**Product**
A gantry laser cutting cell: an enclosed six-axis arm, hung under a beam, carries a fibre-laser cutting head. A small loose table for trial cuts comes with it.

**Who needs it and why**
Job shops that trim bent tube, formed sheet and welded frames. They want the floor under the arm free for pallets and fixtures.

**Volume and cost**
- 100 cells a year
- Build cost aim: €65,000 a cell, without controller, laser source and chiller

**Targets**
- Payload 25 kg, its centre of gravity up to 100 mm ahead of the tool flange and 100 mm off its axis
- Reach 1,853 mm, from the swing axis to the wrist centre
- At least 180°/s on the three main axes and 360°/s on the wrist axes
- Swing of at least 300°, to serve both sides of the beam
- Cuts repeat within ±0.1 mm
- Clear floor opening of at least 3 m between the gantry's feet
- Whole cell under 2,600 kg
- The nozzle follows uneven work over 35 mm at 200 mm/s while the arm stands still
- Focus set by hand over ±3 mm
- Wear parts at the nozzle, and whatever shields the optics, come off the head by hand with no cable unplugged
- The arm holds its pose when power is cut
- Table top at least 400 × 450 mm

**Environment**
- Cutting dust, fume and spatter; arm sealed to IP67

**Must fit**
- Tool flange to ISO 9409-1-50-4-M6
- Fibre with QBH connector
- Nitrogen at 15 bar in an 8 mm hose; cooling water at 4 bar in 6 mm hoses
- 400 V servo supply from a separate cabinet
- Concrete floor

The designer's answer:

## What 25 kg at full stretch asks of each axis

The payload's centre lies up to √(200² + 100²) = 224 mm from the wrist centre, so J4 and J5 hold 25 × 9.81 × 0.224 = 55 N m. J6 holds 25 × 9.81 × 0.1 = 25 N m. With the arm level, the payload alone loads J2 with 25 × 9.81 × 2.0 = 491 N m. With the links I estimate 1,420 N m at J2 and 470 at J3, both still to be tested.

Each motor's rated torque × ratio × 0.8 must cover this:

| Axis | Load, N m | Motor and ratio give, N m | Rated / peak, N m | Top speed, motor rpm |
|---|---|---|---|---|
| J1 | none at rest | 14 × 120.75 × 0.8 = 1,352 | 980 / 2,400 | 205°/s, 4,126 |
| J2 | 1,420 | 14 × 141 × 0.8 = 1,579 | 1,570 / 3,000 | 205°/s, 4,818 |
| J3 | 470 | 6.4 × 103.04 × 0.8 = 528 | 490 / 1,150 | 260°/s, 4,465 |
| J4 | 55 | 1.3 × 63 × 0.8 = 66 | 62 / 185 | 415°/s, 4,358 |
| J5 | 55 | 1.3 × 64 × 0.8 = 67 | 60 / 150 | 415°/s, 4,427 |
| J6 | 25 | 1.3 × 33 × 0.8 = 34 | 31 / 80 | 880°/s, 4,840 |

The motors can turn at 5,000 rpm or more, but hold rated torque only to 3,000. Top speed is for short moves.

## Main choices

| Choice | Taken | Alternative | Why it loses |
|---|---|---|---|
| Beam section | Closed box, 590 × 360 mm | Open I of the same plates | About 1/680 of the uniform-torsion stiffness |
| Beam plate | 10 mm | 15 mm | Adds 318 kg and takes the cell past 2,600 kg |
| J2 motor | On the axis, inside the arm's root | Outside the cheek | Stands out 210 mm and needs its own sealed housing |
| J5 and J6 motors | In the forearm, with belts | In the wrist | The motor is 128 mm long, the wrist body 121 wide |
| Fibre and hoses | Outside, in one bundle | Through the arm | The bundle is 34 mm thick, the J4 tube's bore 21 |
| Links | Sand castings | Milled from solid | The upper arm alone needs a block of about 300 kg |

## A beam that must not twist

J2's 3,000 N m peak can twist the beam. The box has J = 4 × (580 × 350)² × 10 / 1,860 = 886 × 10⁶ mm⁴. Half the torque goes to each side: 1.5 × 10⁶ × 2,020 / (80,000 × 886 × 10⁶) = 0.00004 rad, or 0.1 mm at a nozzle 2.4 m below. Columns and joints add to this.

Columns 4,040 mm apart leave 3,480 mm between their foot plates.

## Play ahead of the reducers

J1, J3 and J4 need a free centre for cables, so each has its motor beside a hollow cycloidal reducer, with one spur pair between. J2 needs no free centre and is driven directly. Its cables enter through a hollow support shaft in the opposite cheek.

Every spur gear, belt and mitre gear lies ahead of a reducer, which divides its play. J1's mesh has 0.08 mm: 0.08 / 69 / 36.75 × 1,853 = 0.06 mm at full reach. I can therefore leave the hardened teeth unground and grind only the bores.

Reducer bearings carry the links. J2's arm has a second bearing, whose inner ring floats on the support shaft so that the two do not fight. Fourteen M12 screws hold J2's output by friction: 14 × 26,000 × 0.15 × 0.068 = 3,710 N m against 3,000. Two dowels add to that.

J1 stops on a 20 mm pin at ±172°, 2° past its range. J2 and J3 stop on rubber or polyurethane buffers.

## A head that is serviced by hand

A ball-screw slide moves the head over 40 mm at up to 250 mm/s. A capacitance sensor reads the gap to the work. A dial with a pin 4 mm off its centre moves the focusing lens ±4 mm.

The protective window sits in a drawer with two thumb screws. At 15 bar it bends at about 1.19 × 1.5 × 9.5² / 4² = 10 MPa, low for fused silica. The ceramic ring is held by a knurled union nut. Its sensor lead plugs into the gas cone above, so it stays connected.

## Pieces at 100 cells a year

| Pieces | Material | Process | What it asks of the shape |
|---|---|---|---|
| Gantry | S235 | Laser-cut plate and sawn hollow section, welded | Mostly flat pieces; the arm's seat is ground after welding |
| Base, links, most covers | A356 | Sand casting, machined | 2% draft; nominal walls of 8 to 10 mm from base to elbow |
| Wrist body | 7075-T6 | Milling | Main bores from three sides |
| J4 housing, most of the head | 6061-T6 | Milling, turning | Plain blocks and rounds |
| Cable tubes, support shaft, J5 hub | C45 | Turning | Fits cut in one chucking where they must align |
| Wrist shafts, tool flange | 42CrMo4 | Turning | Ground seats where bearings and lips run |
| Spur gears | 16MnCr5 | Hobbing, case hardening | Broached keyway, ground bore |
| Gaskets | NBR | Cut from 1 mm sheet | Squeezed to 0.8 mm |
| Hard stops of J2 (rear) and J3 | TPU | Milling | Bonded or screwed pads |
| Table frame | 6063-T6 | Sawn profile | Slotted 45 mm section |

Motors with brakes and encoders, reducers, bearings, seals, belts, mitre gears, slide, optics, connectors and balancer are bought.

## Two ways for cables

Power and encoder cables enter at a plate on the base and pass through tubes of 40, 35 and 21 mm bore at J1, J3 and J4. They lie loose across these joints, between clips, so each can twist by itself.

The outer bundle carries fibre, gas, water and head cables. It crosses J1 in a free loop, and a spring balancer lifts it at the elbow.

## Assembly and service

1. Weld and bolt up the gantry.
2. Build the base with its J1 drive, then add shoulder, upper arm, elbow, forearm and wrist.
3. Fit J6's motor and belt, thread the harness, fit J5's motor and belt, and close the covers.
4. Hang the arm on four M16 screws, then fit head and bundle.

With the support shaft drawn, J2's seal, second bearing and motor come out while the arm stays on its reducer. The motor takes J2's brake with it, so the manual's page on this work must have the arm first driven to where its weight hangs straight below J2, and strapped there. Grease plugs are reached from outside or under a cover.

## Check against the brief

| Target | Verdict |
|---|---|
| 25 kg payload | Wrist drives met for holding: 55 of 60 N m at the tightest, before the wrist's own weight, which lies near J5's axis and would need 5 kg out at the flange to use up the rest. J2 and J3 to be tested; J3 has only 4% in hand |
| Reach | Met: 75 + 905 + √(865² + 120²) = 1,853 mm. The brief's 3 m opening lets the feet stand 3,000 / 2 = 1,500 mm from the swing axis, so full reach is not asked along the beam. There the column faces stand at 1,850 and the edges of the foot plates at 1,740, so the controller must bar arm and head from a zone at each column that begins at 1,700, is 1,000 wide and runs from floor to beam; the model lacks that zone so far |
| Speeds | Met for short moves: 205°/s and 415°/s at the slowest |
| 300° swing | Met by the joint, 340°, with the arm drawn in past the columns; the outer bundle's loop is to be tested at both ends |
| ±0.1 mm | Not shown. Play ahead of the reducers comes to 0.06 (J1) + 0.04 (J3) + 0.02 (J4) + 0.04 (J5) + 0.09 (J6) = 0.25 mm if all of it points one way, past the band of 0.2, and beam twist and reducer play come on top. I must work out the sum for the cutting poses and set gears and belts closer where it fails, then test |
| 3 m opening | Met, 3,480 mm |
| Mass | Likely: 2,350 kg is an estimate, less than a tenth under the limit, so the pieces' masses must be added up before release |
| Following the work | Met, 40 mm at 250 mm/s |
| Focus | Met, ±4 mm |
| Wear parts by hand | Met; the window's ring then needs a key at the bench |
| Pose without power | Every motor has a spring brake; to be tested. Their torque is still to be specified: J2's must hold 1,420 / 141 = 10 N m |
| Table | Met, 490 × 550 mm |
| IP67 | To be tested |
| Flange, fibre, gas, water, supply, floor | Met by the chosen fittings, except the floor: the pull on its eight M20 anchors and their depth must be worked out for the buyer's concrete. The height slide's motor needs 200 V from its own control and draws 200 × 0.9 × √3 = 312 VA, so a 400/200 V transformer of 500 VA in the cabinet feeds it |
| Cost | Not costed; quotes for 100 cells a year have to settle it. Sand castings, laser-cut plate and unground gear teeth serve it |

Two more limits remain, and the second is open. The tall head meets the forearm when J5 bends past about 120° toward it. J6 can turn the head to either side, so the controller stops J5 at ±115°. The outer bundle may be overworked if J4 and J6 both dwell at the ends of their travel, so programs must avoid both. Head and bundle carry laser light and gas at 15 bar, so the controller must also stop J4 and J6 before they harm the bundle. That need is missed: a bending test of the bundle has to set both limits, and the model still lets J4 turn 200° and J6 270° each way. The limits of all three axes cost some wrist poses.

The limits of J4 and J6 hold up the cell's release. So does the laser: the model has no light-tight enclosure with interlocked doors, and the buyer must be asked who supplies it.

design.py (build123d, millimetres) builds the pieces and their assembly, and ends with product, the parts list, where each made piece names the folder of its shop programs. Its other words: bodies: what moves as one, the first standing still; joins: how the copies of a body hold; joints: a tree, each at 0 in the pose drawn; stops: copies that meet at the end of a range; loops: pins that close a linkage; couples: gears, screws, belts and cables; order: each copy with the way it comes from, and how far; show: about six seconds of the product at work; along: threaded on before the wire is fixed; yearly: how many are made in a year; spec: the ratings, loads, sizes and flows of such a product; drives: what moves each axis; tools: tool points with their payload; harnesses: wires and cables with their ends, holds and runs, cut to length; tolerances: datums, sizes and fits that matter, by piece. Part 1 of 7:

FILE: design.py
"""Gantry laser cutting cell: an enclosed six-axis arm (25 kg, reach 1853) hung under a beam, with a fibre cutting head."""
from collections import namedtuple
from functools import cache
from math import acos, atan2, cos, degrees, pi, radians, sin, tan

from build123d import *


X, Y, Z = (1, 0, 0), (0, 1, 0), (0, 0, 1)
BACK, NEAR, DOWN = (-1, 0, 0), (0, -1, 0), (0, 0, -1)

# ---------------------------------------------------------------- Outlines and bodies


def side(y):
    """The plane square to Y at y, drawn in x and z."""
    return Plane.XZ.offset(-y)


def hull(circles, inset=0):
    """The face inside a band round circles (u, v, radius) that are listed counter-clockwise; one of negative radius presses from outside."""
    discs = [(Vector(u, v), r - inset) for u, v, r in circles]
    normals = []
    for (a, ra), (b, rb) in zip(discs, discs[1:] + discs[:1]):
        normals.append((b - a).normalized().rotate(Axis.Z, -degrees(acos((ra - rb) / (b - a).length))))
    edges = []
    for k, (centre, r) in enumerate(discs):
        before, after, (next_centre, next_r) = normals[k - 1], normals[k], discs[(k + 1) % len(discs)]
        wrap = degrees(atan2(before.cross(after).Z, before.dot(after))) % 360 - 360 * (r < 0)
        edges.append(Edge.make_three_point_arc(centre + before * r, centre + before.rotate(Axis.Z, wrap / 2) * r, centre + after * r))
        edges.append(Edge.make_line(centre + after * r, next_centre + after * next_r))
    return Face(Wire(edges))


def outline(corners):
    """The face inside corners (u, v) or rounded corners (u, v, radius)."""
    points, ends, edges = [Vector(c[0], c[1]) for c in corners], [], []
    for k, (p, corner) in enumerate(zip(points, corners)):
        a, b = (points[k - 1] - p).normalized(), (points[(k + 1) % len(points)] - p).normalized()
        half, r = radians(a.get_angle(b)) / 2, corner[2] if len(corner) > 2 else 0
        ends.append((p + a * (r / tan(half)), p + (a + b).normalized() * (r / sin(half) - r), p + b * (r / tan(half))) if r else (p,))
    for here, following in zip(ends, ends[1:] + ends[:1]):
        edges += [Edge.make_three_point_arc(*here)] if len(here) > 1 else []
        edges.append(Edge.make_line(here[-1], following[0]))
    return Face(Wire(edges))


def oblong(u0, u1, v0, v1, r=0):
    """A rectangle with rounded corners."""
    return outline([(u0, v0, r), (u1, v0, r), (u1, v1, r), (u0, v1, r)])


def disc(u, v, d):
    return Face(Wire.make_circle(d / 2, Plane(origin=(u, v, 0))))


def across(axis, at):
    """The plane square to an axis: drawn in y and z for X, in x and z for Y, in x and y for Z."""
    return {X: Plane.YZ.offset(at), Y: side(at), Z: Plane.XY.offset(at)}[axis]


def pad(face, axis, start, end, mode=Mode.ADD):
    """Extrudes a face along an axis of the part that is being built."""
    return extrude(across(axis, start) * face, amount=end - start, dir=axis, mode=mode)


def pocket(face, axis, start, end):
    return pad(face, axis, start, end, Mode.SUBTRACT)


def blend(axis, sections, ruled=True, mode=Mode.ADD):
    """Lofts through sections (place along the axis, face)."""
    return loft([across(axis, at) * face for at, face in sections], ruled=ruled, mode=mode)


def turned(profile, mode=Mode.ADD):
    """Revolves a profile of (diameter, z) or (diameter, z, chamfer) about Z."""
    return revolve(Plane.XZ * outline([(d / 2, z) for d, z in chamfered(profile)]), Axis.Z, mode=mode)


def chamfered(profile):
    """The profile with each chamfer drawn as two points."""
    points, out = [Vector(p[0] / 2, p[1]) for p in profile], []
    for k, (p, corner) in enumerate(zip(points, profile)):
        near = (points[k - 1], points[(k + 1) % len(points)])
        out += [p + (q - p).normalized() * corner[2] for q in near] if len(corner) > 2 else [p]
    return [(2 * p.X, p.Y) for p in out]


def flowing(rows, count):
    """Rows at even steps, on curves that pass through the given rows and never overshoot them."""
    rates = [[(v - u) / (b[0] - a[0]) for u, v in zip(a, b)] for a, b in zip(rows, rows[1:])]
    slopes = [rates[0], *([2 * p * q / (p + q) if p * q > 0 else 0 for p, q in zip(a, b)] for a, b in zip(rates, rates[1:])), rates[-1]]
    out = []
    for i in range(count):
        at = rows[0][0] + i * (rows[-1][0] - rows[0][0]) / (count - 1)
        k = max(j for j in range(len(rows) - 1) if j == 0 or rows[j][0] < at)
        h = rows[k + 1][0] - rows[k][0]
        t = (at - rows[k][0]) / h
        out.append([(1 + 2 * t) * (1 - t) ** 2 * a + t * (1 - t) ** 2 * h * p + t * t * (3 - 2 * t) * b + t * t * (t - 1) * h * q
                    for a, b, p, q in zip(rows[k], rows[k + 1], slopes[k], slopes[k + 1])])
    return out


def barrel_end(section, keep, axis):
    """Closes a loft: turns the half of its last section that lies on the normal's side of keep half a turn about the axis."""
    return revolve(section.split(keep, Keep.TOP), axis, 180)


# ---------------------------------------------------------------- Holes and pockets

# kind: drill, tap, ream, room (milled) or seat (a fit with a lead-in). points: the mouths. way: out of the face.
# sink: diameter and height of a counterbore that rises from the mouth. point: the drill's angle.
LEAD_IN, TAP_RUN_OUT, DRILL_POINT, THREAD_RELIEF, REAM_STOCK = 0.5, 3, 140, 1.6, 0.2
Holes = namedtuple("Holes", "kind points way d depth through sink pitch point", defaults=(False, None, None, DRILL_POINT))
Recess = namedtuple("Recess", "face axis start end")
BoltCircle = namedtuple("BoltCircle", "pcd count thread start")
PITCH = {3: 0.5, 4: 0.7, 5: 0.8, 6: 1, 8: 1.25, 10: 1.5, 12: 1.75, 16: 2, 20: 2.5}
CLEARANCE = {3: 3.4, 4: 4.5, 5: 5.5, 6: 6.6, 8: 9, 10: 11, 12: 13.5, 16: 17.5, 20: 22}
SCREW_HEAD = {3: 5.5, 4: 7, 5: 8.5, 6: 10, 8: 13, 10: 16, 12: 18, 16: 24, 20: 30}
# On the diameter: play of a pilot; interference of a gear that is shrunk on warm, of a bearing ring, and of steel in aluminium.
SLIP, PRESS, BEARING_FIT, DRIVEN = 0.04, 0.02, 0.01, 0.07
DRAFT = 0.02


def on(axis, at, places):
    """Points of the plane across(axis, at)."""
    return [{X: (at, u, v), Y: (u, at, v), Z: (u, v, at)}[axis] for u, v in places]


def ring(circle, u=0, v=0):
    """The places of a bolt circle about (u, v)."""
    angles = [radians(circle.start + 360 * k / circle.count) for k in range(circle.count)]
    return [(u + circle.pcd / 2 * cos(a), v + circle.pcd / 2 * sin(a)) for a in angles]


def grid(us, vs):
    return [(u, v) for u in us for v in vs]


def holes(kind, way, at, places, d, depth, **more):
    return Holes(kind, on(tuple(map(abs, way)), at, places), way, d, depth, **more)


def tapped(way, at, places, thread, depth, through=False, pitch=None, sink=None):
    return holes("tap", way, at, places, thread, depth, through=through, pitch=pitch or PITCH[thread], sink=sink)


def cleared(way, at, places, thread, depth, sink=None):
    """Clearance holes; the screws' heads bear at the mouths."""
    return holes("drill", way, at, places, CLEARANCE[thread], depth, through=True, sink=sink)


def stepped(way, at, centre, *steps):
    """A stepped bore from the face at; each step is (kind, diameter, where its floor lies)."""
    starts = [at] + [floor for _, _, floor in steps]
    return [holes(kind, way, start, [centre], d, abs(floor - start)) for start, (kind, d, floor) in zip(starts, steps)]


def hole_tool(h):
    """What one hole takes away, with its mouth at the origin."""
    profile = [(0, h.sink[1]), h.sink, (h.sink[0], 0)] if h.sink else [(0, 0)]
    profile += [(h.d + 2 * LEAD_IN, 0), (h.d, -LEAD_IN)] if h.kind == "seat" else [(h.d, 0)]
    profile.append((h.d, -h.depth))
    if h.kind == "tap" and not h.through:
        profile += [(h.d - h.pitch, -h.depth), (h.d - h.pitch, -h.depth - TAP_RUN_OUT * h.pitch)]
    if h.kind == "ream" and not h.through:
        profile += [(h.d - REAM_STOCK, -h.depth), (h.d - REAM_STOCK, -h.depth - 0.5)]
    d, floor = profile[-1]
    pointed = h.kind in ("drill", "tap", "ream") and not h.through and d <= 25
    with BuildPart() as tool:
        turned(profile + [(0, floor - pointed * d / 2 / tan(radians(h.point / 2)))])
    return tool.part


def machine(*features):
    """Takes holes and recesses out of the part that is being built."""
    for feature in features:
        if isinstance(feature, Recess):
            pocket(*feature)
        else:
            tool = hole_tool(feature)
            add([Location(Plane(p, z_dir=feature.way)) * tool for p in feature.points], mode=Mode.SUBTRACT)


def frame(origin, z_dir, x_dir):
    return Location(Plane(origin, x_dir, z_dir))


# ---------------------------------------------------------------- Sizes: axes

MOUNT_Z = 2400
J2_X, J2_Z, UPPER_ARM, J4_OFFSET, FOREARM, WRIST = 75, 650, 905, 120, 865, 100
POSE = {"J1": 7, "J2": 83, "J3": -185, "J4": 0, "J5": 101, "J6": 0}  # from upper arm upright, forearm level
TRAVEL = {"J1": (-170, 170), "J2": (-100, 140), "J3": (-223, 80), "J4": (-200, 200), "J5": (-115, 115), "J6": (-270, 270)}
AXIS, J2_AXIS, J3_AXIS, J4_AXIS, J5_AXIS = (0, 0), (J2_X, J2_Z), (0, UPPER_ARM), (0, J4_OFFSET), (FOREARM, 0)

FLOOR = Location()
BASE = Location((0, 0, MOUNT_Z), (0, 180, 0))
SHOULDER = BASE * Rot(0, 0, POSE["J1"])
ARM = SHOULDER * Pos(J2_X, 0, J2_Z) * Rot(0, POSE["J2"], 0)
ELBOW = ARM * Pos(0, 0, UPPER_ARM) * Rot(0, POSE["J3"], 0)
ROLL = ELBOW * Pos(0, 0, J4_OFFSET) * Rot(POSE["J4"], 0, 0)
BEND = ROLL * Pos(FOREARM, 0, 0) * Rot(0, POSE["J5"], 0)
TOOL = BEND * Pos(WRIST, 0, 0) * Rot(POSE["J6"], 0, 0)

# ---------------------------------------------------------------- Sizes: drive parts

# Servo motors, with the flange at z = 0 and the shaft along +z. outlet: the angle of the encoder's socket from the power socket; None if it is at the rear.
Motor = namedtuple("Motor", "name square corners flange pilot bolts shaft shaft_length key stator brake encoder socket grams outlet", defaults=[None])
LARGE = Motor("AC servo motor 400 V 4.4 kW 14 N m, 5000 rpm at most, 130 flange", 130, 164, 12, 110, BoltCircle(145, 4, 8, 45), 22, 45, 6, 140, 38, 32, (24, 15), 11000)
MEDIUM = Motor("AC servo motor 400 V 2 kW 6.4 N m, 5000 rpm at most, 100 flange", 100, 131, 10, 80, BoltCircle(115, 4, 6, 45), 19, 40, 6, 128, 32, 26, (18, 13), 5900, -90)
SMALL = Motor("AC servo motor 400 V 400 W 1.3 N m, 6000 rpm at most, 60 flange", 60, 81, 7, 50, BoltCircle(70, 4, 5, 45), 14, 28, 5, 88, 34, 26, (14, 10), 1600)
SHORT = SMALL._replace(name=f"{SMALL.name}, short build", shaft_length=18, stator=76, brake=30, encoder=22, outlet=-45)
TINY = Motor("AC servo motor 200 V 100 W 0.32 N m, 40 flange", 40, 54, 5, 30, BoltCircle(46, 4, 3, 45), 8, 20, 3, 56, 22, 21, (16, 9), 650)
MOTOR_PILOT, ENCODER_SOCKET = 3, (16, 8, 5)

# Reducers, with the seat of the case's flange at z = 0 and the output face toward +z. Each part is (diameter, from z, to z).
Reducer = namedtuple("Reducer", "name ratio flange body carrier bore sleeve sleeve_bore case_bolts output_bolts grams")
J1_REDUCER = Reducer("sealed hollow cycloidal reducer, size 100C, 36.75:1", 36.75, (250, 0, 22), (199, -9, 52), (170, -7, 63), 47,
                     (56, -47, 15), 46, BoltCircle(233, 12, 10, 0), BoltCircle(142, 12, 12, 15), 19500)
J2_REDUCER = Reducer("sealed cycloidal reducer, high-torque series, 1750 N m rated, 3180 N m peak, 141:1", 141, (222, -18, 0), (190, -25, 35), (160, -27, 53), 0,
                     (40, -20, 65), 0, BoltCircle(206, 24, 8, 7.5), BoltCircle(136, 16, 12, 11.25), 15600)
J3_REDUCER = Reducer("sealed hollow cycloidal reducer, size 50C, 32.54:1", 32.54, (222, 0, 20), (176, -24, 32), (146, -22, 39), 42,
                     (50, -55, 0), 41, BoltCircle(202, 8, 10, 22.5), BoltCircle(118, 12, 10, 15), 14600)
J4_REDUCER = Reducer("sealed hollow cycloidal reducer with preloaded roller bearings for 1100 N m of tilt, size 140, 49:1", 49, (142, 0, 10), (118, -11, 34), (100, -9, 40), 27,
                     (36, -29, 20), 27, BoltCircle(131, 8, 6, 22.5), BoltCircle(76, 8, 8, 22.5), 4400)
SLEEVE_KEY = 6
# Each comes with an FKM lip seal in the mouth of its case: how much wider it is than the carrier that it runs on, its width, and the preload of its lip.
OUTPUT_SEAL, OUTPUT_LIP = (12, 7), 0.8
# At the lowest preload (26 kN an M12, 18 an M10, 11.6 an M8) and a friction of 0.15, the outputs of J1 to J3 slip at 3320, 3710 and 1910 N m, and J2's case at 4300.
# Two dowels in the place of screws lock J2's output to the arm, and bear 2200 N m more. Their holes are reamed through both once the screws are tight.
J2_DOWEL, J2_DOWEL_DEPTH, J2_DOWEL_PLACES = (12, 90), 15, ring(J2_REDUCER.output_bolts)[::J2_REDUCER.output_bolts.count // 2]
J2_BOLT_PLACES = [p for p in ring(J2_REDUCER.output_bolts) if p not in J2_DOWEL_PLACES]
# The last stage of J5 and J6, with the back of the case at z = 0: diameter and length of case, output and the output's recess.
WRIST_REDUCER = "zero-backlash cycloidal reducer with crossed roller bearing and lip seals, size 85, 75 N m rated, 150 N m peak, 5000 rpm"
WRIST_CASE, WRIST_CARRIER, WRIST_RECESS, WRIST_BACK_WALL, WRIST_INPUT_D, WRIST_RATIO = (85, 30), (58, 32), (30, 3), 1.5, 17, {"J5": 63, "J6": 33}
WRIST_CASE_BOLTS, WRIST_OUTPUT_BOLTS = BoltCircle(75, 8, 4, 22.5), BoltCircle(46, 8, 5, 22.5)
TUBE_COLLAR = (4, 3)  # of a cable tube: how much wider it is than the hub, and its height
FINE = 1
Plug = namedtuple("Plug", "d length pitch seat")
GREASE_PLUG, LARGE_PLUG = Plug(8, 8, FINE, 16), Plug(12, 10, 1.5, 20)


def grease_ports(way, at, places, depth):
    """The inlet and the outlet of a gear room."""
    return tapped(way, at, places, GREASE_PLUG.d, depth, through=True, pitch=GREASE_PLUG.pitch)


def grease_way(way, at, place, plug, length, sunk_by, through=True):
    """A spot-faced port in an outer wall, and the drilling from it to a gear room."""
    return [tapped(way, at, [place], plug.d, plug.length + 2 * plug.pitch, pitch=plug.pitch, sink=(plug.seat, sunk_by)),
            holes("drill", way, at, [place], plug.d - plug.pitch, length, through=through)]


# J2's reducer has no gear room behind it and keeps its own grease: it has a lip seal at each end and a carrier that is closed at the back.
# Its ports lie there, under the far cheek's cover: the inlet's drilling leads to the motor's side, the outlet's to the planet gears
J2_BACK_WALL, J2_GREASE_PLACES = 6, [(0, 44), (0, -27)]
J2_GREASE = tapped(DOWN, J2_REDUCER.carrier[1], J2_GREASE_PLACES, GREASE_PLUG.d, GREASE_PLUG.length + 2 * FINE, pitch=FINE)
J2_GREASE_WAY = holes("drill", DOWN, J2_REDUCER.carrier[1], J2_GREASE_PLACES[:1], GREASE_PLUG.d - FINE, J2_REDUCER.carrier[2] - J2_REDUCER.carrier[1], through=True)

# Spur gears, all ahead of their reducers; the bore is that of the shaft.
# They are case-hardened to 60 HRC. The shop has no gear grinder, so only their bores are ground, and the mesh has play for what hardening distorts
# The flanks bear 470 MPa at rated torque and 730 at peak; 1500 would last. A mesh has 0.08 of play, which is 0.06 mm at full reach from J1 and 0.04 from J3.
Gear = namedtuple("Gear", "module teeth width bore key")
J1_PINION, J1_WHEEL = Gear(1.5, 28, 22, LARGE.shaft, LARGE.key), Gear(1.5, 92, 18, J1_REDUCER.sleeve[0], SLEEVE_KEY)
J3_PINION, J3_WHEEL = Gear(1.5, 24, 19, MEDIUM.shaft, MEDIUM.key), Gear(1.5, 76, 16, J3_REDUCER.sleeve[0], SLEEVE_KEY)
J4_PINION, J4_WHEEL = Gear(1, 42, 13, SMALL.shaft, SMALL.key), Gear(1, 54, 11, J4_REDUCER.sleeve[0], SLEEVE_KEY)
BACKLASH, PRESSURE_ANGLE, WHEEL_SETBACK = 0.04, 20, 7
MITRE_MODULE, MITRE_TEETH, MITRE_FACE, MITRE_THINNING = 1.5, 20, 7, 0.03
MITRE_SPAN, MITRE_BORE, MITRE_FLATS, MITRE_SHIM = (10.9, 28), 10, 8.5, (10.1, 16, 0.5)  # the span runs from the cones' apex; the shims set the mesh
BELT_PITCH, BELT_WIDTH, BELT_T, BELT_LENGTH = 5, 9, 2, {"J5": 650, "J6": 450}
PULLEY_TEETH, PULLEY_D, PULLEY_FLANGE_D, PULLEY_WIDTH, PULLEY_SCREW = 20, 30.7, 36, 12, (4, 6)
# Beyond each end of the slide's stroke a limit switch trips, and further on the carriage meets the housing; from 250 mm/s it stops within 2 mm.
SLIDE_LEAD, SLIDE_STROKE, SLIDE_TRIP, SLIDE_OVERRUN = 5, 40, 1, 5
SLIDE_STOP = SLIDE_STROKE / 2 + SLIDE_OVERRUN


def centres(a, b):
    return a.module * (a.teeth + b.teeth) / 2


# Bearings and lip seals: bore, outside, width.
Ring = namedtuple("Ring", "name bore outside width")
BEARING_6810, BEARING_6809 = Ring("sealed ball bearing 6810-2RS", 50, 65, 7), Ring("sealed ball bearing 6809-2RS", 45, 58, 7)
BEARING_6828, BEARING_6902 = Ring("sealed ball bearing 6828-2RS C4", 140, 175, 18), Ring("sealed ball bearing 6902-2RS", 15, 28, 7)
BEARING_6811 = Ring("sealed ball bearing 6811-2RS C4", 55, 72, 9)
# The outer rings of the 6828 and the 6811 go into warmed aluminium seats and stay tight to 70 C; their wide clearance leaves them play when cold.
SUPPORT_FIT, FAR_BEARING_FIT = 0.09, 0.04
J1_SEAL, J2_SEAL, J3_SEAL = Ring("FKM lip seal", 45, 58, 7), Ring("FKM lip seal", 145, 175, 12), Ring("FKM lip seal", 40, 52, 7)
J4_SEAL, J5_SEAL, J6_SEAL = Ring("FKM lip seal", 25, 35, 7), Ring("FKM lip seal", 55, 63, 5), Ring("FKM lip seal", 15, 24, 5)
GASKET_T, GASKET_GAP = 1, 0.8  # nitrile sheet, free and squeezed
O_RING_GAP = 0.8  # the share of an O-ring's cord that is left when it is squeezed
NIP = 0.1  # a shaft ends so much short of the hub or ring that is clamped on it

# Cushioned clips of the inner harness: the screw's seat, its direction, the side where the loop lies, the bundle's diameter.
Clip = namedtuple("Clip", "link seat up toward d")
CLIP_T, CLIP_WIDTH, CLIP_REACH, CLIP_THREAD = 2.5, 13, 11, 6
CLIPS = {"Base clip": Clip(BASE, (-75, -10, 130), Y, (1, 0, -1), 16), "Cheek clip": Clip(SHOULDER, (-4, -219, 520), NEAR, X, 16),
         "Arm clip": Clip(ARM, (35, -45, 215), BACK, NEAR, 16), "Teardrop clip": Clip(ARM, (-36, -114, 715), NEAR, X, 14),
         "Elbow clip": Clip(ELBOW, (-72, 62, 58), Y, X, 14), "Forearm clip": Clip(ROLL, (420, -7, 0), Y, Z, 10)}


def clip_thread(name):
    """The tapped hole of a clip, in a spot-faced boss."""
    return Holes("tap", [CLIPS[name].seat], CLIPS[name].up, CLIP_THREAD, 10, sink=(24, 3), pitch=PITCH[CLIP_THREAD])


# Earth studs of the base and of the shoulder, which carries no motor: the link, the seat, its direction, and the way that the wire leaves.
Stud = namedtuple("Stud", "link seat up toward")
EARTH_STUDS, EARTH_THREAD, EARTH_BOSS_D = {"Base": Stud(BASE, (-172, 56, 190), BACK, NEAR), "Shoulder": Stud(SHOULDER, (-55, -213, 530), NEAR, (1, 0, 2))}, 5, 16


def earth_thread(name):
    """The tapped hole of an earth stud, in a spot face that is kept bare."""
    return Holes("tap", [EARTH_STUDS[name].seat], EARTH_STUDS[name].up, EARTH_THREAD, 9, sink=(24, 3), pitch=PITCH[EARTH_THREAD])


# ---------------------------------------------------------------- Sizes: gantry

PLATE_T, CAP_T, SHELL_T = 25, 20, 10
MOUNT_T = PLATE_T - 0.5  # the robot's seat is ground flat after welding
BEAM_W, BEAM_H, BEAM_HALF, BEAM_Z = 590, 360, 2180, 2655
BEAM_RIBS_Y = (-BEAM_HALF + 15, -300, 300, BEAM_HALF - 15)
COLUMN_W, COLUMN_D, COLUMN_R, COLUMN_Y = 600, 340, 30, 2020
COLUMN_H = BEAM_Z - 2 * CAP_T - PLATE_T
CAP_PLATE, BEAM_SEAT, FOOT_PLATE = oblong(-385, 385, -235, 235, 30), oblong(-345, 345, -225, 225, 15), oblong(-470, 470, -280, 280, 30)
CAP_BOLTS, ANCHORS = grid((-322, 322), (-195, 0, 195)), grid((-410, 410), (-220, 220))
GUSSET_Y, CAP_GUSSET, FOOT_GUSSET = 122, [(0, 0), (75, 0), (75, -12), (12, -300), (0, -300)], [(0, 0), (160, 0), (160, 12), (15, 260), (0, 260)]
SPACER_W, SPACER_D, SPACER_R = 600, 400, 20
SPACER_H = BEAM_Z - MOUNT_Z - 2 * PLATE_T - MOUNT_T
SPACER_FLANGE, MOUNT_FACE = oblong(-348, 348, -308, 308, 20), oblong(-SPACER_W / 2, SPACER_W / 2, -SPACER_D / 2, SPACER_D / 2, SPACER_R)
SPACER_BOLT_PLACES = [p for p in grid((-318, 0, 318), (-282, 0, 282)) if p != (0, 0)]
SPACER_BOLTS = cleared(DOWN, 17, SPACER_BOLT_PLACES, 16, PLATE_T - 17, sink=(26, 17))
PAD_THREADS = tapped(DOWN, 0, SPACER_BOLT_PLACES, 16, PLATE_T, through=True)
M20_NUT, M6_NUT = (20, 30, 18, 6), (6, 10, 5.2, 1.8)
VENT_D, ANCHOR_H, ANCHOR_HOLE_D, ANCHOR_WASHER = 40, 60, 25, (21, 37, 3)
GANTRY_EARTH = (0, 225)
GANTRY_EARTH_THREAD = tapped(Z, PLATE_T, [GANTRY_EARTH], 8, 13)
# The cable way runs on brackets along the beam's back and down the second column; a hanger holds the fixed end of the loop round J1
HANGER_Y, HANGER_T, HANGER_CLAMP_Z, HANGER = 450, 12, 2140, oblong(-40, 40, 2110, 2810, 10)
WAY_Y, WAY_Z, WAY_HEIGHTS, WAY_STAND_OFF, WAY_LEG, WAY_HOLES = (120, -700, -1500), BEAM_Z + BEAM_H / 2, (2200, 1300, 400), 100, 50, (-62, -32, 8, 64)

# ---------------------------------------------------------------- Sizes: base and J1

BASE_SIDE, BASE_FOOT_T, BASE_HEIGHT, BASE_WALL = 343, 32, 338, 9
BASE_BODY, BASE_BODY_R, BASE_BOX_X, BASE_BOX_Y = 168, 118, -215, 115
BASE_BOLT_PLACES = grid((-148, 148), (-148, 148))
BASE_BOLTS = cleared(Z, BASE_FOOT_T - 2, BASE_BOLT_PLACES, 16, BASE_FOOT_T - 2, sink=(28, 3))
BASE_DOWEL_PLACES = [(152, 119), (-152, -119)]
BASE_DOWELS = holes("ream", DOWN, 0, BASE_DOWEL_PLACES, 12, 18)
MOUNT_THREADS = tapped(DOWN, 0, BASE_BOLT_PLACES, 16, MOUNT_T, through=True)
MOUNT_DOWELS = holes("ream", DOWN, 0, [(-x, y) for x, y in BASE_DOWEL_PLACES], 12, MOUNT_T, through=True)
MARK_PADS = [Recess(Rot(0, 0, a) * oblong(r, r + 40, -50, 50, 11), Z, BASE_HEIGHT, BASE_HEIGHT - 40) for a, r in ((-36, 174), (28, 172))]
# The deck, the gear room and the motor's seat
DECK_Z, J1_SEAT_Z, J1_MOTOR_Z, J1_MOTOR_ANGLE = 300, 330, 270, 45
MARK_BACKING = [(DECK_Z - 20, 0.5), (DECK_Z, 7)]  # the wall swells inward behind each pad of the rim: at each z, how far it lies behind the pad
J1_MOTOR = tuple(centres(J1_PINION, J1_WHEEL) * f(radians(J1_MOTOR_ANGLE)) for f in (cos, sin))
J1_BEARING_Z = J1_SEAT_Z + J1_REDUCER.sleeve[1]
J1_SEAL_Z, J1_PAN_Z = J1_BEARING_Z - 2 - J1_SEAL.width, J1_BEARING_Z + BEARING_6810.width + 3
J1_BORE = stepped(Z, BASE_HEIGHT, AXIS, ("room", 290, J1_SEAT_Z), ("seat", J1_REDUCER.body[0], J1_SEAT_Z - 10), ("room", 150, J1_PAN_Z),
                  ("seat", BEARING_6810.outside - BEARING_FIT, J1_BEARING_Z), ("seat", J1_SEAL.outside, J1_SEAL_Z), ("room", 48, J1_MOTOR_Z - 4))
J1_CASE_THREADS = tapped(Z, J1_SEAT_Z, ring(J1_REDUCER.case_bolts), 10, 21)
J1_MOTOR_FACE = holes("room", DOWN, J1_MOTOR_Z - 4, [J1_MOTOR], LARGE.corners + 2, 4)
J1_MOTOR_BORE = stepped(DOWN, J1_MOTOR_Z, J1_MOTOR, ("seat", LARGE.pilot, J1_MOTOR_Z + 4), ("room", 102, DECK_Z - 2), ("room", 50, J1_SEAT_Z - 8))
J1_MOTOR_THREADS = tapped(DOWN, J1_MOTOR_Z, ring(LARGE.bolts._replace(start=0), *J1_MOTOR), 8, 15)
# Grease goes in through the base's far wall, above the hanging reducer, and leaves below it through the carrier and the shoulder's back
J1_INLET, J1_DRAIN, J1_DRAIN_D = grease_way(Y, 160, (-30, 312), LARGE_PLUG, 95, 3), (-56, 0), 8
# The stop of J1: a lug in the shoulder's skirt meets a pin in the deck, 2 degrees beyond each end of the range
J1_STOP, J1_STOP_PIN, J1_STOP_DEPTH, J1_LUG = (-138, 0), (20, 70), 44, oblong(128, 160, -9, 9, 2)
J1_STOP_HOLE = holes("ream", Z, J1_SEAT_Z, [J1_STOP], J1_STOP_PIN[0], J1_STOP_DEPTH, sink=(26, BASE_HEIGHT - J1_SEAT_Z))
LID_THREAD = 7.5  # the threads under a flat cover are blind, so that none passes its gasket
# Connector plate at the back, drawn in y and z; what it carries
PANEL_X, PANEL_T = -207, 5
PANEL_INSIDE, PANEL_OUTSIDE = PANEL_X - GASKET_GAP, PANEL_X - GASKET_GAP - PANEL_T
PANEL, PANEL_WINDOW = oblong(-88, 88, 40, 290, 12), oblong(-70, 70, 58, 272, 12)
PANEL_SCREWS = grid((-79, 79), (52, 165, 278))
PANEL_SEAT = [Recess(oblong(-89, 89, 39, 291, 12), X, BASE_BOX_X - 1, PANEL_X), Recess(PANEL_WINDOW, X, PANEL_X, PANEL_X + 14),
              tapped(BACK, PANEL_X, PANEL_SCREWS, 5, LID_THREAD)]
POWER_SOCKET, SIGNAL_SOCKET, BATTERY_BOX, EARTH_BAR, ENCODER_BOARD = (42, 115), (-42, 93), (36, 225), (10, 112), (-36, 222)
EARTH_LOCK_WASHER, EARTH_WASHER, LUG_T = (5.3, 10, 0.6), (5.3, 10, 1), 1
EARTH_BAR_H, EARTH_BAR_SCREWS, EARTH_WAYS = 12, grid([0], (-40, 40)), grid([0], range(-28, 29, 7))
POWER_CUTOUT, SIGNAL_CUTOUT, BATTERY_CUTOUT = (35, 86), 20, 12  # for a bulkhead housing of size 16B and the wires of a surface housing of size 10B
POWER_SOCKET_SCREWS, SIGNAL_SOCKET_SCREWS, BATTERY_SCREWS = grid((-16, 16), (-51.5, 51.5)), grid((-16, 16), (-42.5, 42.5)), [(0, -40), (0, 40)]
BOARD_SIZE, BOARD_T, BOARD_HOLES, BOARD_HOLE_D, STANDOFF_D, STANDOFF_H = (60, 70), 1.6, grid((-25, 25), (-30, 30)), 3.2, 4.2, 12
# The encoder board's two headers and their axes; on each the data pairs come first, then the supplies, then screens and battery.
ENCODER_HEADERS = {"J4": ["J1", "J2"], "J1": ["J3", "J4", "J5", "J6"]}
ENCODER_PINS = {ref: [f"{axis}D{sign}" for axis in axes for sign in "-+"] + ["GND", "+5VE"] * len(axes) + ["SCREEN", "BAT"] * len(axes) for ref, axes in ENCODER_HEADERS.items()}
CONTROLLER_PINS = [f"{axis}D{sign}" for axis in POSE for sign in "+-"] + ["+5V", "GND"] * 2
BRACKET_T, BRACKET_R, BRACKET_FOOT = 4, 4, 28
INNER_BRACKET_Z, INNER_BRACKET_X, INNER_BRACKET_SCREWS = (112, 160), -60, [(-30, 122), (-30, 150)]
# The guard is cut away beside the plugs. Beyond them a wing is creased outward; it is drawn in x and its height from the crease.
GUARD_Y, GUARD_Z, GUARD_X, GUARD_FOOT, GUARD_SCREWS = -65, (45, 192), -510, 22, [(-79, 52), (-79, 165)]
GUARD_CREASE_Z, GUARD_FLARE, WING_X = 106, 18, -378
GUARD_NOTCH = [(-235, GUARD_Z[0] - 1), (-235, 150, 6), (-300, 150, 6), (WING_X, GUARD_CREASE_Z + 6, 4), (WING_X, GUARD_CREASE_Z), (GUARD_X - 1, GUARD_CREASE_Z), (GUARD_X - 1, GUARD_Z[0] - 1)]
GUARD_WING = [(WING_X, 0), (GUARD_X, 0), (GUARD_X, -26), (-526, -92, 2), (-358, -84, 6), (WING_X, -12, 6)]
GUARD_TIE_X, GUARD_TIE_Z, GUARD_TIE_D = (-455, -392), (-22, -44), 6
WING = Pos(0, GUARD_Y - BRACKET_T - BRACKET_R, GUARD_CREASE_Z) * Rot(-GUARD_FLARE, 0, 0) * Pos(0, BRACKET_R, 0)

# ---------------------------------------------------------------- Sizes: shoulder and J2

# At each y the circles (x, z, radius) of the barrel, the rear bulge, the rear foot and the front foot.
SKIRT_Z, SKIRT_R, FORK_Y, CHEEK_Y, FLOOR_Z, SHOULDER_WALL, WEB_T = 340, 168, 181, 232, 458, 10, 14
SHOULDER_ROWS = [(0, 75, 650, 137, -96, 520, 62, -78, 424, 80, 114, 405, 61),
                 (70, 75, 650, 135, -93, 522, 62, -66, 426, 80, 110, 410, 63),
                 (125, 75, 650, 134, -87, 526, 62, -44, 434, 82, 105, 424, 65),
                 (181, 75, 650, 132.5, -78, 533, 62, -16, 462, 84, 100, 454, 65),
                 (232, 75, 650, 131, -66, 540, 62, 8, 502, 84, 98, 488, 65)]
# The skirt flows into the flanks: at each z its radii, from the front round to the back at even angles.
FLARE_ROWS = [(342, 166, 165, 165, 165, 165, 165, 165, 166, 166),
              (357, 171, 174, 180, 176, 175, 174, 172, 171, 170),
              (372, 171, 179, 194, 189, 186, 183, 174, 170, 168),
              (387, 165, 177, 202, 202, 196, 189, 173, 163, 161),
              (404, 148, 162, 200, 211, 203, 186, 164, 150, 148)]
CHEEK = [SHOULDER_ROWS[-1][k:k + 3] for k in (1, 4, 7, 10)]
# The fork's mouth is an arch with a rounded edge; the buffers lie on the slope at its front.
SLOPE_FOOT, SLOPE_TOP, FORK_FILLET, FORK_EDGE = (164, 402), (108, FLOOR_Z), 62, 12
FORK_SLOT = [(260, sum(SLOPE_FOOT) - 260), (*SLOPE_TOP, 8), (-260, FLOOR_Z), (-260, 900), (260, 900)]
# The arm meets the buffers of J2 a few degrees beyond each end of its range, before the castings touch.
BUFFER, BUFFER_Y, BUFFER_ALONG = (52, 32, 10), 96, 40
# The rear one stands alone: it is of hard polyurethane, and its top slopes so that the arm's back meets it flat
REAR_BUFFER, REAR_BUFFER_SLOPE, REAR_BUFFER_PLACE, REAR_SEAT_Z = (52, 32, 37), 13, (-74, -125), FLOOR_Z + 8
CHEEK_CROWN, CHEEK_COVER_H, COVER_RIM, COVER_WALL, COVER_LAND = [(48, 696, 64), (-22, 566, 42), (16, 546, 48), (76, 520, 18)], 39, 10, 6, 18
CHEEK_SCREWS = [(196, 661), (128, 760), (6, 751), (-67, 647), (-118, 531), (2, 427), (134, 445), (172, 545)]
SCALLOP_D, SCALLOP_FLOOR, SCALLOP_BOSS_D = 20, 6, 28
EYE_PLACES, EYE_Y, EYE_BOSS_D, TOP_EYE = [(55, 366), (-55, 366)], 196, 34, (J2_X + 30, 200)
TOP_EYE_Z = 783
TOP_PAD = oblong(TOP_EYE[0] - 17, TOP_EYE[0] + 17, TOP_EYE_Z - 18, TOP_EYE_Z + 3, 4)  # on the rim of each cheek
# Inside
J1_OUTPUT_Z = J1_SEAT_Z + J1_REDUCER.carrier[2]
SHOULDER_DECK_Z, SKIRT_ROOM_D, FLOOR_COVER_Z, FLOOR_COVER_D, FLOOR_OPENING_D, LID_T = 412, 304, FLOOR_Z - 1.5, 206, 168, 3
FLOOR_BOLTS = BoltCircle(184, 6, 5, 30)
# The floor cover is a low cast dome with a lobe at each screw: the lobes' radius, and at each height how far its skin lies inside its outline.
FLOOR_LOBE_R, FLOOR_SKIN, FLOOR_EDGE, FLOOR_SCREW_SEAT = 62, [(0, 0), (10, 1), (14, 50)], 7, (10, 5)
FLOOR_LOBES = [(*p, FLOOR_LOBE_R) for p in ring(FLOOR_BOLTS._replace(pcd=FLOOR_COVER_D - 2 * FLOOR_LOBE_R))]
SHOULDER_UNDERSIDE = stepped(DOWN, J1_OUTPUT_Z - 4, AXIS, ("seat", J1_REDUCER.carrier[0], J1_OUTPUT_Z), ("room", J1_SEAL.bore + TUBE_COLLAR[0] + 1, J1_OUTPUT_Z + TUBE_COLLAR[1]),
                             ("seat", J1_SEAL.bore, SHOULDER_DECK_Z + 4))
SHOULDER_WELL = stepped(Z, FLOOR_Z + 1, AXIS, ("room", FLOOR_COVER_D + 2, FLOOR_COVER_Z), ("room", FLOOR_OPENING_D, SHOULDER_DECK_Z))
J1_OUTPUT_BOLTS = cleared(Z, SHOULDER_DECK_Z, ring(J1_REDUCER.output_bolts), 12, SHOULDER_DECK_Z - J1_OUTPUT_Z)
J1_OUTLET_Z = 402
J1_DRAIN_HOLE = holes("drill", DOWN, J1_OUTPUT_Z, [J1_DRAIN], J1_DRAIN_D, J1_OUTLET_Z - J1_OUTPUT_Z)
J1_OUTLET = grease_way(BACK, -155, (0, J1_OUTLET_Z), LARGE_PLUG, 104, 16, through=False)
FLOOR_THREADS = tapped(Z, FLOOR_COVER_Z, ring(FLOOR_BOLTS), 5, LID_THREAD)
TOP_EYE_THREAD = tapped(Z, TOP_EYE_Z, [TOP_EYE], 8, 15, sink=(22, 4))
# With the support shaft drawn, seal, bearing and J2 motor come out through its bore in the near cheek, while the arm stays on its reducer.
J2_SEAT_Y, SUPPORT_SEAT_Y, SUPPORT_FLANGE, SUPPORT_PILOT, SUPPORT_BORE = 205, -202, (212, 12), 178, 124
SUPPORT_BOLTS = BoltCircle(196, 8, 8, 22.5)
FAR_CHEEK = [*stepped(Y, CHEEK_Y, J2_AXIS, ("room", 228, J2_SEAT_Y), ("seat", J2_REDUCER.body[0], FORK_Y - 1)),
             tapped(Y, J2_SEAT_Y, ring(J2_REDUCER.case_bolts, *J2_AXIS), 8, J2_SEAT_Y - FORK_Y, through=True),
             tapped(Y, CHEEK_Y, CHEEK_SCREWS, 6, 11), tapped(Y, EYE_Y, EYE_PLACES, 12, 24)]
NEAR_CHEEK = [*stepped(NEAR, SUPPORT_SEAT_Y - 4, J2_AXIS, ("room", SUPPORT_FLANGE[0] + 4, SUPPORT_SEAT_Y), ("seat", SUPPORT_PILOT, 1 - FORK_Y)),
              tapped(NEAR, SUPPORT_SEAT_Y, ring(SUPPORT_BOLTS, *J2_AXIS), 8, -SUPPORT_SEAT_Y - FORK_Y, through=True),
              tapped(NEAR, -CHEEK_Y, CHEEK_SCREWS, 6, 11), tapped(NEAR, -EYE_Y, EYE_PLACES, 12, 24), clip_thread("Cheek clip"), earth_thread("Shoulder")]

# ---------------------------------------------------------------- Sizes: upper arm

# Rows: z, back x, front x, near y, far y, x of the crease, y where the front facet ends, far corner radius.
ARM_PARTING_Y, ARM_WALL, ARM_FACE_Y, ARM_HUB_D = -116, 8, 179, 232
ARM_ROWS = [(0, -129, 129, -175, 175, 121, -169, 8),
            (45, -121, 122, -175, 175, 104, -165, 10),
            (100, -112, 103, -174, 170, 40, -150, 20),
            (165, -110, 86, -172, 146, -18, -138, 28),
            (260, -110, 69, -168, 84, -24, -133, 30),
            (370, -109, 57, -164, 6, -24, -131, 30),
            (470, -107, 56, -160, -62, -25, -131, 26),
            (560, -107, 62, -158, -92, -22, -132, 16),
            (650, -113, 70, -157, -100, 40, -146, 10),
            (780, -125, 103, -157, -104, 93, -151, 7),
            (860, -133, 128, -157, -104, 120, -151, 6),
            (905, -135, 135, -157, -104, 127, -151, 6)]
ARM_ROOM_END = 700
# A shallow dish in the far side clears the rolling forearm where it is folded back: its centre, the diameter and y of its floor, and the height and angle of its flank
DISH, DISH_D, DISH_Y, DISH_H, DISH_FLANK = (-130, 638), 146, -107, 18, 35
ARM_WEB, CLIP_WINDOW_D = oblong(-140, 140, 600, 795), 66  # the near wall runs on under the teardrop cover and keeps the section closed
TEARDROP, TEARDROP_Y, TEARDROP_FLOOR_Y, TEARDROP_H = [(*J3_AXIS, 131), (-21, 708, 92)], -160, -114, 31
TEARDROP_SCREWS = [(-3, 1027), (110, 958), (97, 806), (38, 649), (-85, 655), (-114, 811), (-108, 962)]
BACK_COVER_X, BACK_LAND = -104, 12.5
BACK_COVER = [(-105, 125, 20), (105, 125, 20), (105, 165, 20), (-50, 395, 20), (-105, 395, 20)]
BACK_WINDOW = [(-87, 143, 14), (87, 143, 11), (87, 160, 11), (-59, 377, 12), (-87, 377, 12)]
BACK_SCREWS = [(-93, 137), (0, 134), (95, 136), (22, 272), (-56, 385), (-95, 384), (-96, 260)]
# Inside
J2_OUTPUT_Y = J2_SEAT_Y - J2_REDUCER.carrier[2]
J2_MOTOR_Y, SUPPORT_BEARING_Y, J3_SEAT_Y, J3_BOSS_Y, J3_BOSS_D = 127, -147, -56, -92, 236
J3_OUTPUT_Y = J3_SEAT_Y - J3_REDUCER.carrier[2]
J3_OUTPUT_BOLTS = cleared(NEAR, TEARDROP_FLOOR_Y, ring(J3_REDUCER.output_bolts, *J3_AXIS), 10, J3_OUTPUT_Y - TEARDROP_FLOOR_Y)
ARM_FAR_SIDE = [*stepped(Y, ARM_FACE_Y, AXIS, ("room", 198, J2_OUTPUT_Y + 4), ("seat", J2_REDUCER.carrier[0], J2_OUTPUT_Y), ("seat", LARGE.pilot, J2_MOTOR_Y - 4)),
                tapped(Y, J2_OUTPUT_Y, J2_BOLT_PLACES, 12, J2_OUTPUT_Y - J2_MOTOR_Y + 3, through=True), holes("ream", Y, J2_OUTPUT_Y, J2_DOWEL_PLACES, J2_DOWEL[0], J2_DOWEL_DEPTH),
                *stepped(Y, J3_BOSS_Y, J3_AXIS, ("seat", J3_REDUCER.carrier[0], J3_OUTPUT_Y), ("room", J3_SEAL.bore + TUBE_COLLAR[0] + 1, J3_OUTPUT_Y - TUBE_COLLAR[1]),
                         ("seat", J3_SEAL.bore, TEARDROP_FLOOR_Y - 3))]
J2_MOTOR_FACE, J2_MOTOR_THREADS = holes("room", NEAR, J2_MOTOR_Y - 4, [AXIS], LARGE.corners + 2, 4), tapped(NEAR, J2_MOTOR_Y, ring(LARGE.bolts), 8, 16)
ARM_NEAR_SIDE = [*stepped(NEAR, -ARM_FACE_Y, AXIS, ("seat", BEARING_6828.outside - SUPPORT_FIT, SUPPORT_BEARING_Y), ("room", 168, SUPPORT_BEARING_Y + 7)),
                 *stepped(NEAR, TEARDROP_FLOOR_Y - 3, J3_AXIS, ("room", 142, TEARDROP_FLOOR_Y)), J3_OUTPUT_BOLTS,
                 tapped(NEAR, TEARDROP_Y, TEARDROP_SCREWS, 6, 11), clip_thread("Teardrop clip")._replace(sink=(60, 3))]
ARM_BACK_SIDE = [Recess(Face(outline(BACK_COVER).outer_wire().offset_2d(1)), X, BACK_COVER_X - 9, BACK_COVER_X), Recess(outline(BACK_WINDOW), X, BACK_COVER_X, BACK_COVER_X + BACK_LAND + 1),
                 tapped(BACK, BACK_COVER_X, BACK_SCREWS, 5, LID_THREAD), clip_thread("Arm clip")]

# ---------------------------------------------------------------- Sizes: elbow, J3 and J4

# The box round the reducer and the wider motor side, as circles (x, z, radius).
ELBOW_BOX = [(62, -60, 60), (92, 180, 30), (-22, 128, 80), (-51, -50, 70)]
ELBOW_BULGE = [(-1, -38, 125), (92, 180, 32), (-22, 128, 82)]
ELBOW_ROWS = [(0, 0), (-22, 2), (-45, 9), (-68, 24), (-90, 52)]  # y, and how far the top has dropped there
ELBOW_NEAR_Y, ELBOW_FAR_Y, ELBOW_FRONT_X, ELBOW_FRONT_T, ELBOW_WALL = -90, 90, 126, 22, 9
NOSE_ROOT_D, NOSE_D, NOSE_END_X = 178, 160, 189
# The nose grows out of the box: its diameter at each x. A fairing runs from it into the stop: at each x a circle (y, z, radius) at either end.
NOSE_ROWS = [(20, 152), (70, 166), (116, NOSE_ROOT_D), (134, 173), (150, 165), (168, 161), (NOSE_END_X, NOSE_D)]
FAIRING_ROWS = [(112, -50, 108, 36, -56, -34, 30), (134, -47, 108, 36, -54, -24, 29), (152, -44, 108, 36, -51, 2, 27), (164, -43, 108, 36, -45, 44, 28),
                (175, -42, 108, 36, -39, 72, 29), (187, -40, 108, 36, -34, 86, 29)]
# The stop of J3 is a horn on the front, as corners (x, z, radius).
HORN, HORN_Y, HORN_EDGE = [(108, -84, 12), (192, -21, 6), (184, -4, 6), (123, 22, 6), (122, -34, 60)], (-101, -60), 4
# The lug on the upper arm has a milled top, and runs in a track that is cast into the elbow's near side. One way it meets a polyurethane pad on the horn, beside that pad's two screws;
# the other way a pad that is bonded to the lug, flush with its top, meets the horn.
STOP_PAD, STOP_PAD_SCREWS, LUG_PAD, STOP_OVERRUN, STOP_LUG_Y = (30, 32, 8), grid((-8, 8), [9]), (28, 19, 8), 2, -83
LUG_TRACK_Y, LUG_TRACK_D = -80.2, 282

def buffer_seat(start, end, share, y):
    """The place of a buffer on the face between two corners of the horn."""
    a, b = (Vector(x, y, z) for x, z, _ in (start, end))
    return frame(a + (b - a) * share, (b - a).cross(Vector(NEAR)), a - b)


def on_arm(seat, angle):
    """Where the face of a buffer lies on the upper arm, with J3 at that angle."""
    return Pos(0, 0, UPPER_ARM) * Rot(0, angle, 0) * seat * Pos(0, 0, STOP_PAD[2])


# One lug on the upper arm stops J3 both ways, and takes the thread of the teardrop clip; the lug and its pad
HORN_SEAT = buffer_seat(*HORN[:2], 0.77, HORN_Y[0] + HORN_EDGE + STOP_PAD[1] / 2)
LUG_FLANKS = [on_arm(buffer_seat(*HORN[2:4], 0.4, STOP_LUG_Y - LUG_PAD[1] / 2), TRAVEL["J3"][0] - STOP_OVERRUN), on_arm(HORN_SEAT, TRAVEL["J3"][1] + STOP_OVERRUN)]
STOP_LUG = outline([(p.X, p.Z, 2) for flank in LUG_FLANKS for p in ((flank * Pos(way * (STOP_PAD[0] / 2 + 1), 0, 0)).position for way in (1, -1))] + [(-44, 700, 12)])
STOP_PAD_BOLTS = cleared(Z, STOP_PAD[2] / 2, STOP_PAD_SCREWS, 4, STOP_PAD[2] / 2, sink=(8, STOP_PAD[2] / 2))
STOP_PAD_THREADS = Holes("tap", [tuple((HORN_SEAT * Pos(*p)).position) for p in STOP_PAD_SCREWS], tuple(Plane(HORN_SEAT).z_dir), 4, 9.5, pitch=PITCH[4], point=118)
LUG_SEAT = LUG_FLANKS[0] * Pos(0, 0, -DRAFT * LUG_PAD[1] / 2) * Rot(180 - degrees(DRAFT), 0, 0)
# The far side and the inside
ELBOW_CROWN, ELBOW_COVER_H = [(0, -73, 62), (35, 50, 20), (-35, 45, 30)], 120
ELBOW_SCREWS = [(106, -77), (38, -145), (-58, -137), (-113, -58), (-104, 55), (-84, 163), (-28, 199), (107, 195), (113, 40)]
BALANCER_EYE = (-10, -121)
J3_MOTOR_Y, J3_MOTOR, J4_MOTOR_Y = 12, (0, -centres(J3_PINION, J3_WHEEL)), centres(J4_PINION, J4_WHEEL)
J3_BEARING_Y = J3_SEAT_Y - J3_REDUCER.sleeve[1]
J3_SEAL_Y = J3_BEARING_Y + 2 + J3_SEAL.width
# The J4 housing carries motor, gears and reducer, and goes into the nose's bore as one unit. It is round but for an ear over the motor, which clocks it.
J4_HOUSING_D, J4_EAR, J4_EAR_WALL = 148, (82.5, 35, 11), 6.5
NOSE_BOLT_PLACES = [tuple(J4_REDUCER.case_bolts.pcd / 2 * f(radians(a)) for f in (cos, sin)) for a in (52, 100, 135, 180, -135, -100, -52)]


def eared(d, by, z=0):
    """A round with the ear over the J4 motor on its far side; by: how much the ear is grown."""
    end, half, r = J4_EAR
    return hull([(0, z, d / 2), *((end - r, z + way * (half - r), r + by) for way in (-1, 1))])


J4_WINDOW = SMALL.square / 2 + 2
ELBOW_NEAR_SIDE = [*stepped(NEAR, ELBOW_NEAR_Y, AXIS, ("room", 225, J3_SEAT_Y), ("seat", J3_REDUCER.body[0], J3_SEAT_Y + 25), ("room", 124, J3_BEARING_Y - BEARING_6809.width),
                            ("seat", BEARING_6809.outside - BEARING_FIT, J3_BEARING_Y), ("seat", J3_SEAL.outside, J3_SEAL_Y), ("room", 43, J3_MOTOR_Y + 4)),
                   tapped(NEAR, J3_SEAT_Y, ring(J3_REDUCER.case_bolts), 10, 21)]
J3_GREASE = grease_ports(Y, J3_MOTOR_Y + 3, grid((-42, 42), [30]), 27)
ELBOW_FAR_SIDE = [*stepped(Y, J3_MOTOR_Y + 4, J3_MOTOR, ("room", 133, J3_MOTOR_Y), ("seat", MEDIUM.pilot, J3_MOTOR_Y - 4), ("room", 74, J3_SEAT_Y + 34), ("room", 44, J3_SEAT_Y + 23)),
                  tapped(Y, J3_MOTOR_Y, ring(MEDIUM.bolts, *J3_MOTOR), 6, 12), tapped(Y, ELBOW_FAR_Y, ELBOW_SCREWS, 6, 11), clip_thread("Elbow clip"), J3_GREASE]
NOSE_SEAT = Recess(eared(J4_HOUSING_D, 0, J4_OFFSET), X, NOSE_END_X, ELBOW_FRONT_X)
NOSE_WINDOWS = [oblong(-16, J4_MOTOR_Y + J4_WINDOW, J4_OFFSET - J4_WINDOW, J4_OFFSET + J4_WINDOW, 7.5), oblong(J4_MOTOR_Y - 11, J4_MOTOR_Y + 11, J4_OFFSET, J4_OFFSET + 42, 6.5)]
NOSE_THREADS = tapped(X, ELBOW_FRONT_X, [(y, z + J4_OFFSET) for y, z in NOSE_BOLT_PLACES], 6, 13)._replace(point=118)
# The J4 housing, along its own z from the floor of that bore
J4_HOUSING, J4_SEAT, J4_SEAL_FLOOR = eared(J4_HOUSING_D - SLIP, -SLIP), 46, 7
NOSE_BOLTS = cleared(Z, J4_SEAT - 7, NOSE_BOLT_PLACES, 6, J4_SEAT - 7, sink=(10.5, 7))
NOSE_FRONT = [*stepped(Z, J4_SEAT, AXIS, ("seat", J4_REDUCER.body[0], J4_SEAT - 12), ("room", 62, 15), ("seat", J4_SEAL.outside, J4_SEAL_FLOOR), ("room", 28, -1)),
              NOSE_BOLTS, tapped(Z, J4_SEAT, ring(J4_REDUCER.case_bolts), 6, 12)]
NOSE_BACK = [*stepped(DOWN, 0, (J4_MOTOR_Y, 0), ("seat", SMALL.pilot, 4), ("room", 46, J4_SEAT - 11)), tapped(DOWN, 0, ring(SMALL.bolts, J4_MOTOR_Y), 5, 11)]
# Grease inlet and outlet: a plug on the top and on the underside of the nose, each over a drilling to the gear room
J4_GREASE_Z, NOSE_PORT_R = 20, 86
J4_GREASE = [holes("drill", way, way[1] * J4_HOUSING_D / 2, [(0, J4_GREASE_Z)], 6, 46, through=True) for way in (Y, NEAR)]
NOSE_PORTS = [grease_ports(way, J4_OFFSET + way[2] * NOSE_PORT_R, [(ELBOW_FRONT_X + J4_GREASE_Z, 0)], NOSE_PORT_R - J4_HOUSING_D / 2 + 1) for way in (Z, DOWN)]
# The zero mark of J4 is a groove across the seam between nose and forearm.
J4_MARK_Z, J4_MARK_Y, J4_MARK_L = (-25.5, -20.5), -75.5, 18
NOSE_MARK = Recess(oblong(NOSE_END_X - J4_MARK_L, NOSE_END_X + 3, *(J4_OFFSET + z for z in J4_MARK_Z), 2.2), Y, -NOSE_D / 2, J4_MARK_Y)

# ---------------------------------------------------------------- Sizes: forearm and wrist

# Rows: x, near y, far y, half height, width and height of the corner facets, edge radius.
FOREARM_ROWS = [(191, -80, 80, 80, 46, 46, 74),
                (210, -82, 81, 82, 36, 34, 42),
                (234, -85, 82, 83, 27, 22, 16),
                (340, -91, 85, 69, 24, 16, 12),
                (420, -96, 86, 63, 15, 8, 8),
                (500, -99, 87, 60, 9, 4, 5),
                (700, -97, 88, 59, 5, 3, 3),
                (865, -97, 88, 59, 5, 3, 3)]
FOREARM_X, FOREARM_NEAR_Y, FOREARM_FAR_Y, NEAR_COVER_X, FAR_COVER_X = FOREARM_ROWS[0][0], -91, 82, 505, 365
SIDE_COVER_T, SIDE_COVER_R, SIDE_COVER_EDGE, SIDE_SCREW_R, SIDE_SCALLOP = 8, 56, 4, 50, (14, 3)
NEAR_COVER_BULGE, NEAR_COVER_BULGE_H, NEAR_COVER_BLEND = [(582, 0, 30), (675, 0, 30)], 3, 30
TIP_SCREWS = [(FOREARM + SIDE_SCREW_R * cos(radians(a)), SIDE_SCREW_R * sin(radians(a))) for a in (-32, 32)]
NEAR_SCREWS = grid((512, 620, 727, 835), (-SIDE_SCREW_R, SIDE_SCREW_R)) + TIP_SCREWS
FAR_SCREWS = grid((372, 490, 605, 720, 835), (-SIDE_SCREW_R, SIDE_SCREW_R)) + TIP_SCREWS
EQUIPMENT_THREADS = grid((533, 872), (-23, 23))
WRIST_GAP, THROAT_X, THROAT_T = (-67, 58), 746, 10
WRIST_R, WRIST_NOSE_D, WRIST_SHOULDER_X, WRIST_FRONT_X, WRIST_NOSE_EDGE = 52, 100, 48, 72, 3
# Rows of the room: x, near y, far y, half height, corner radius. The far side and the inside
FOREARM_ROOM = [(229, -74, 71, 72, 40), (340, -82, 70, 60, 26), (420, -86, 70, 53, 14), (490, -80, 70, 51, 10), (530, -67, 70, 50, 8), (610, -67, 70, 50, 8),
                (632, -67, 58, 49, 3), (722, -67, 58, 49, 3), (730, -67, 58, 42, 3), (THROAT_X + 4, -67, 58, 42, 3)]
J4_OUTPUT_X = ELBOW_FRONT_X + J4_SEAT + J4_REDUCER.carrier[2]
FOREARM_WALL_X, J4_TUBE_HUB = 226, 56
# Both wrist motors lie across the forearm, J5's belt in the near cheek and J6's in the far one. Each motor's plate slides in its seat to tension the belt.
MOTOR_X = {axis: FOREARM - (length - PULLEY_TEETH * BELT_PITCH) / 2 for axis, length in BELT_LENGTH.items()}
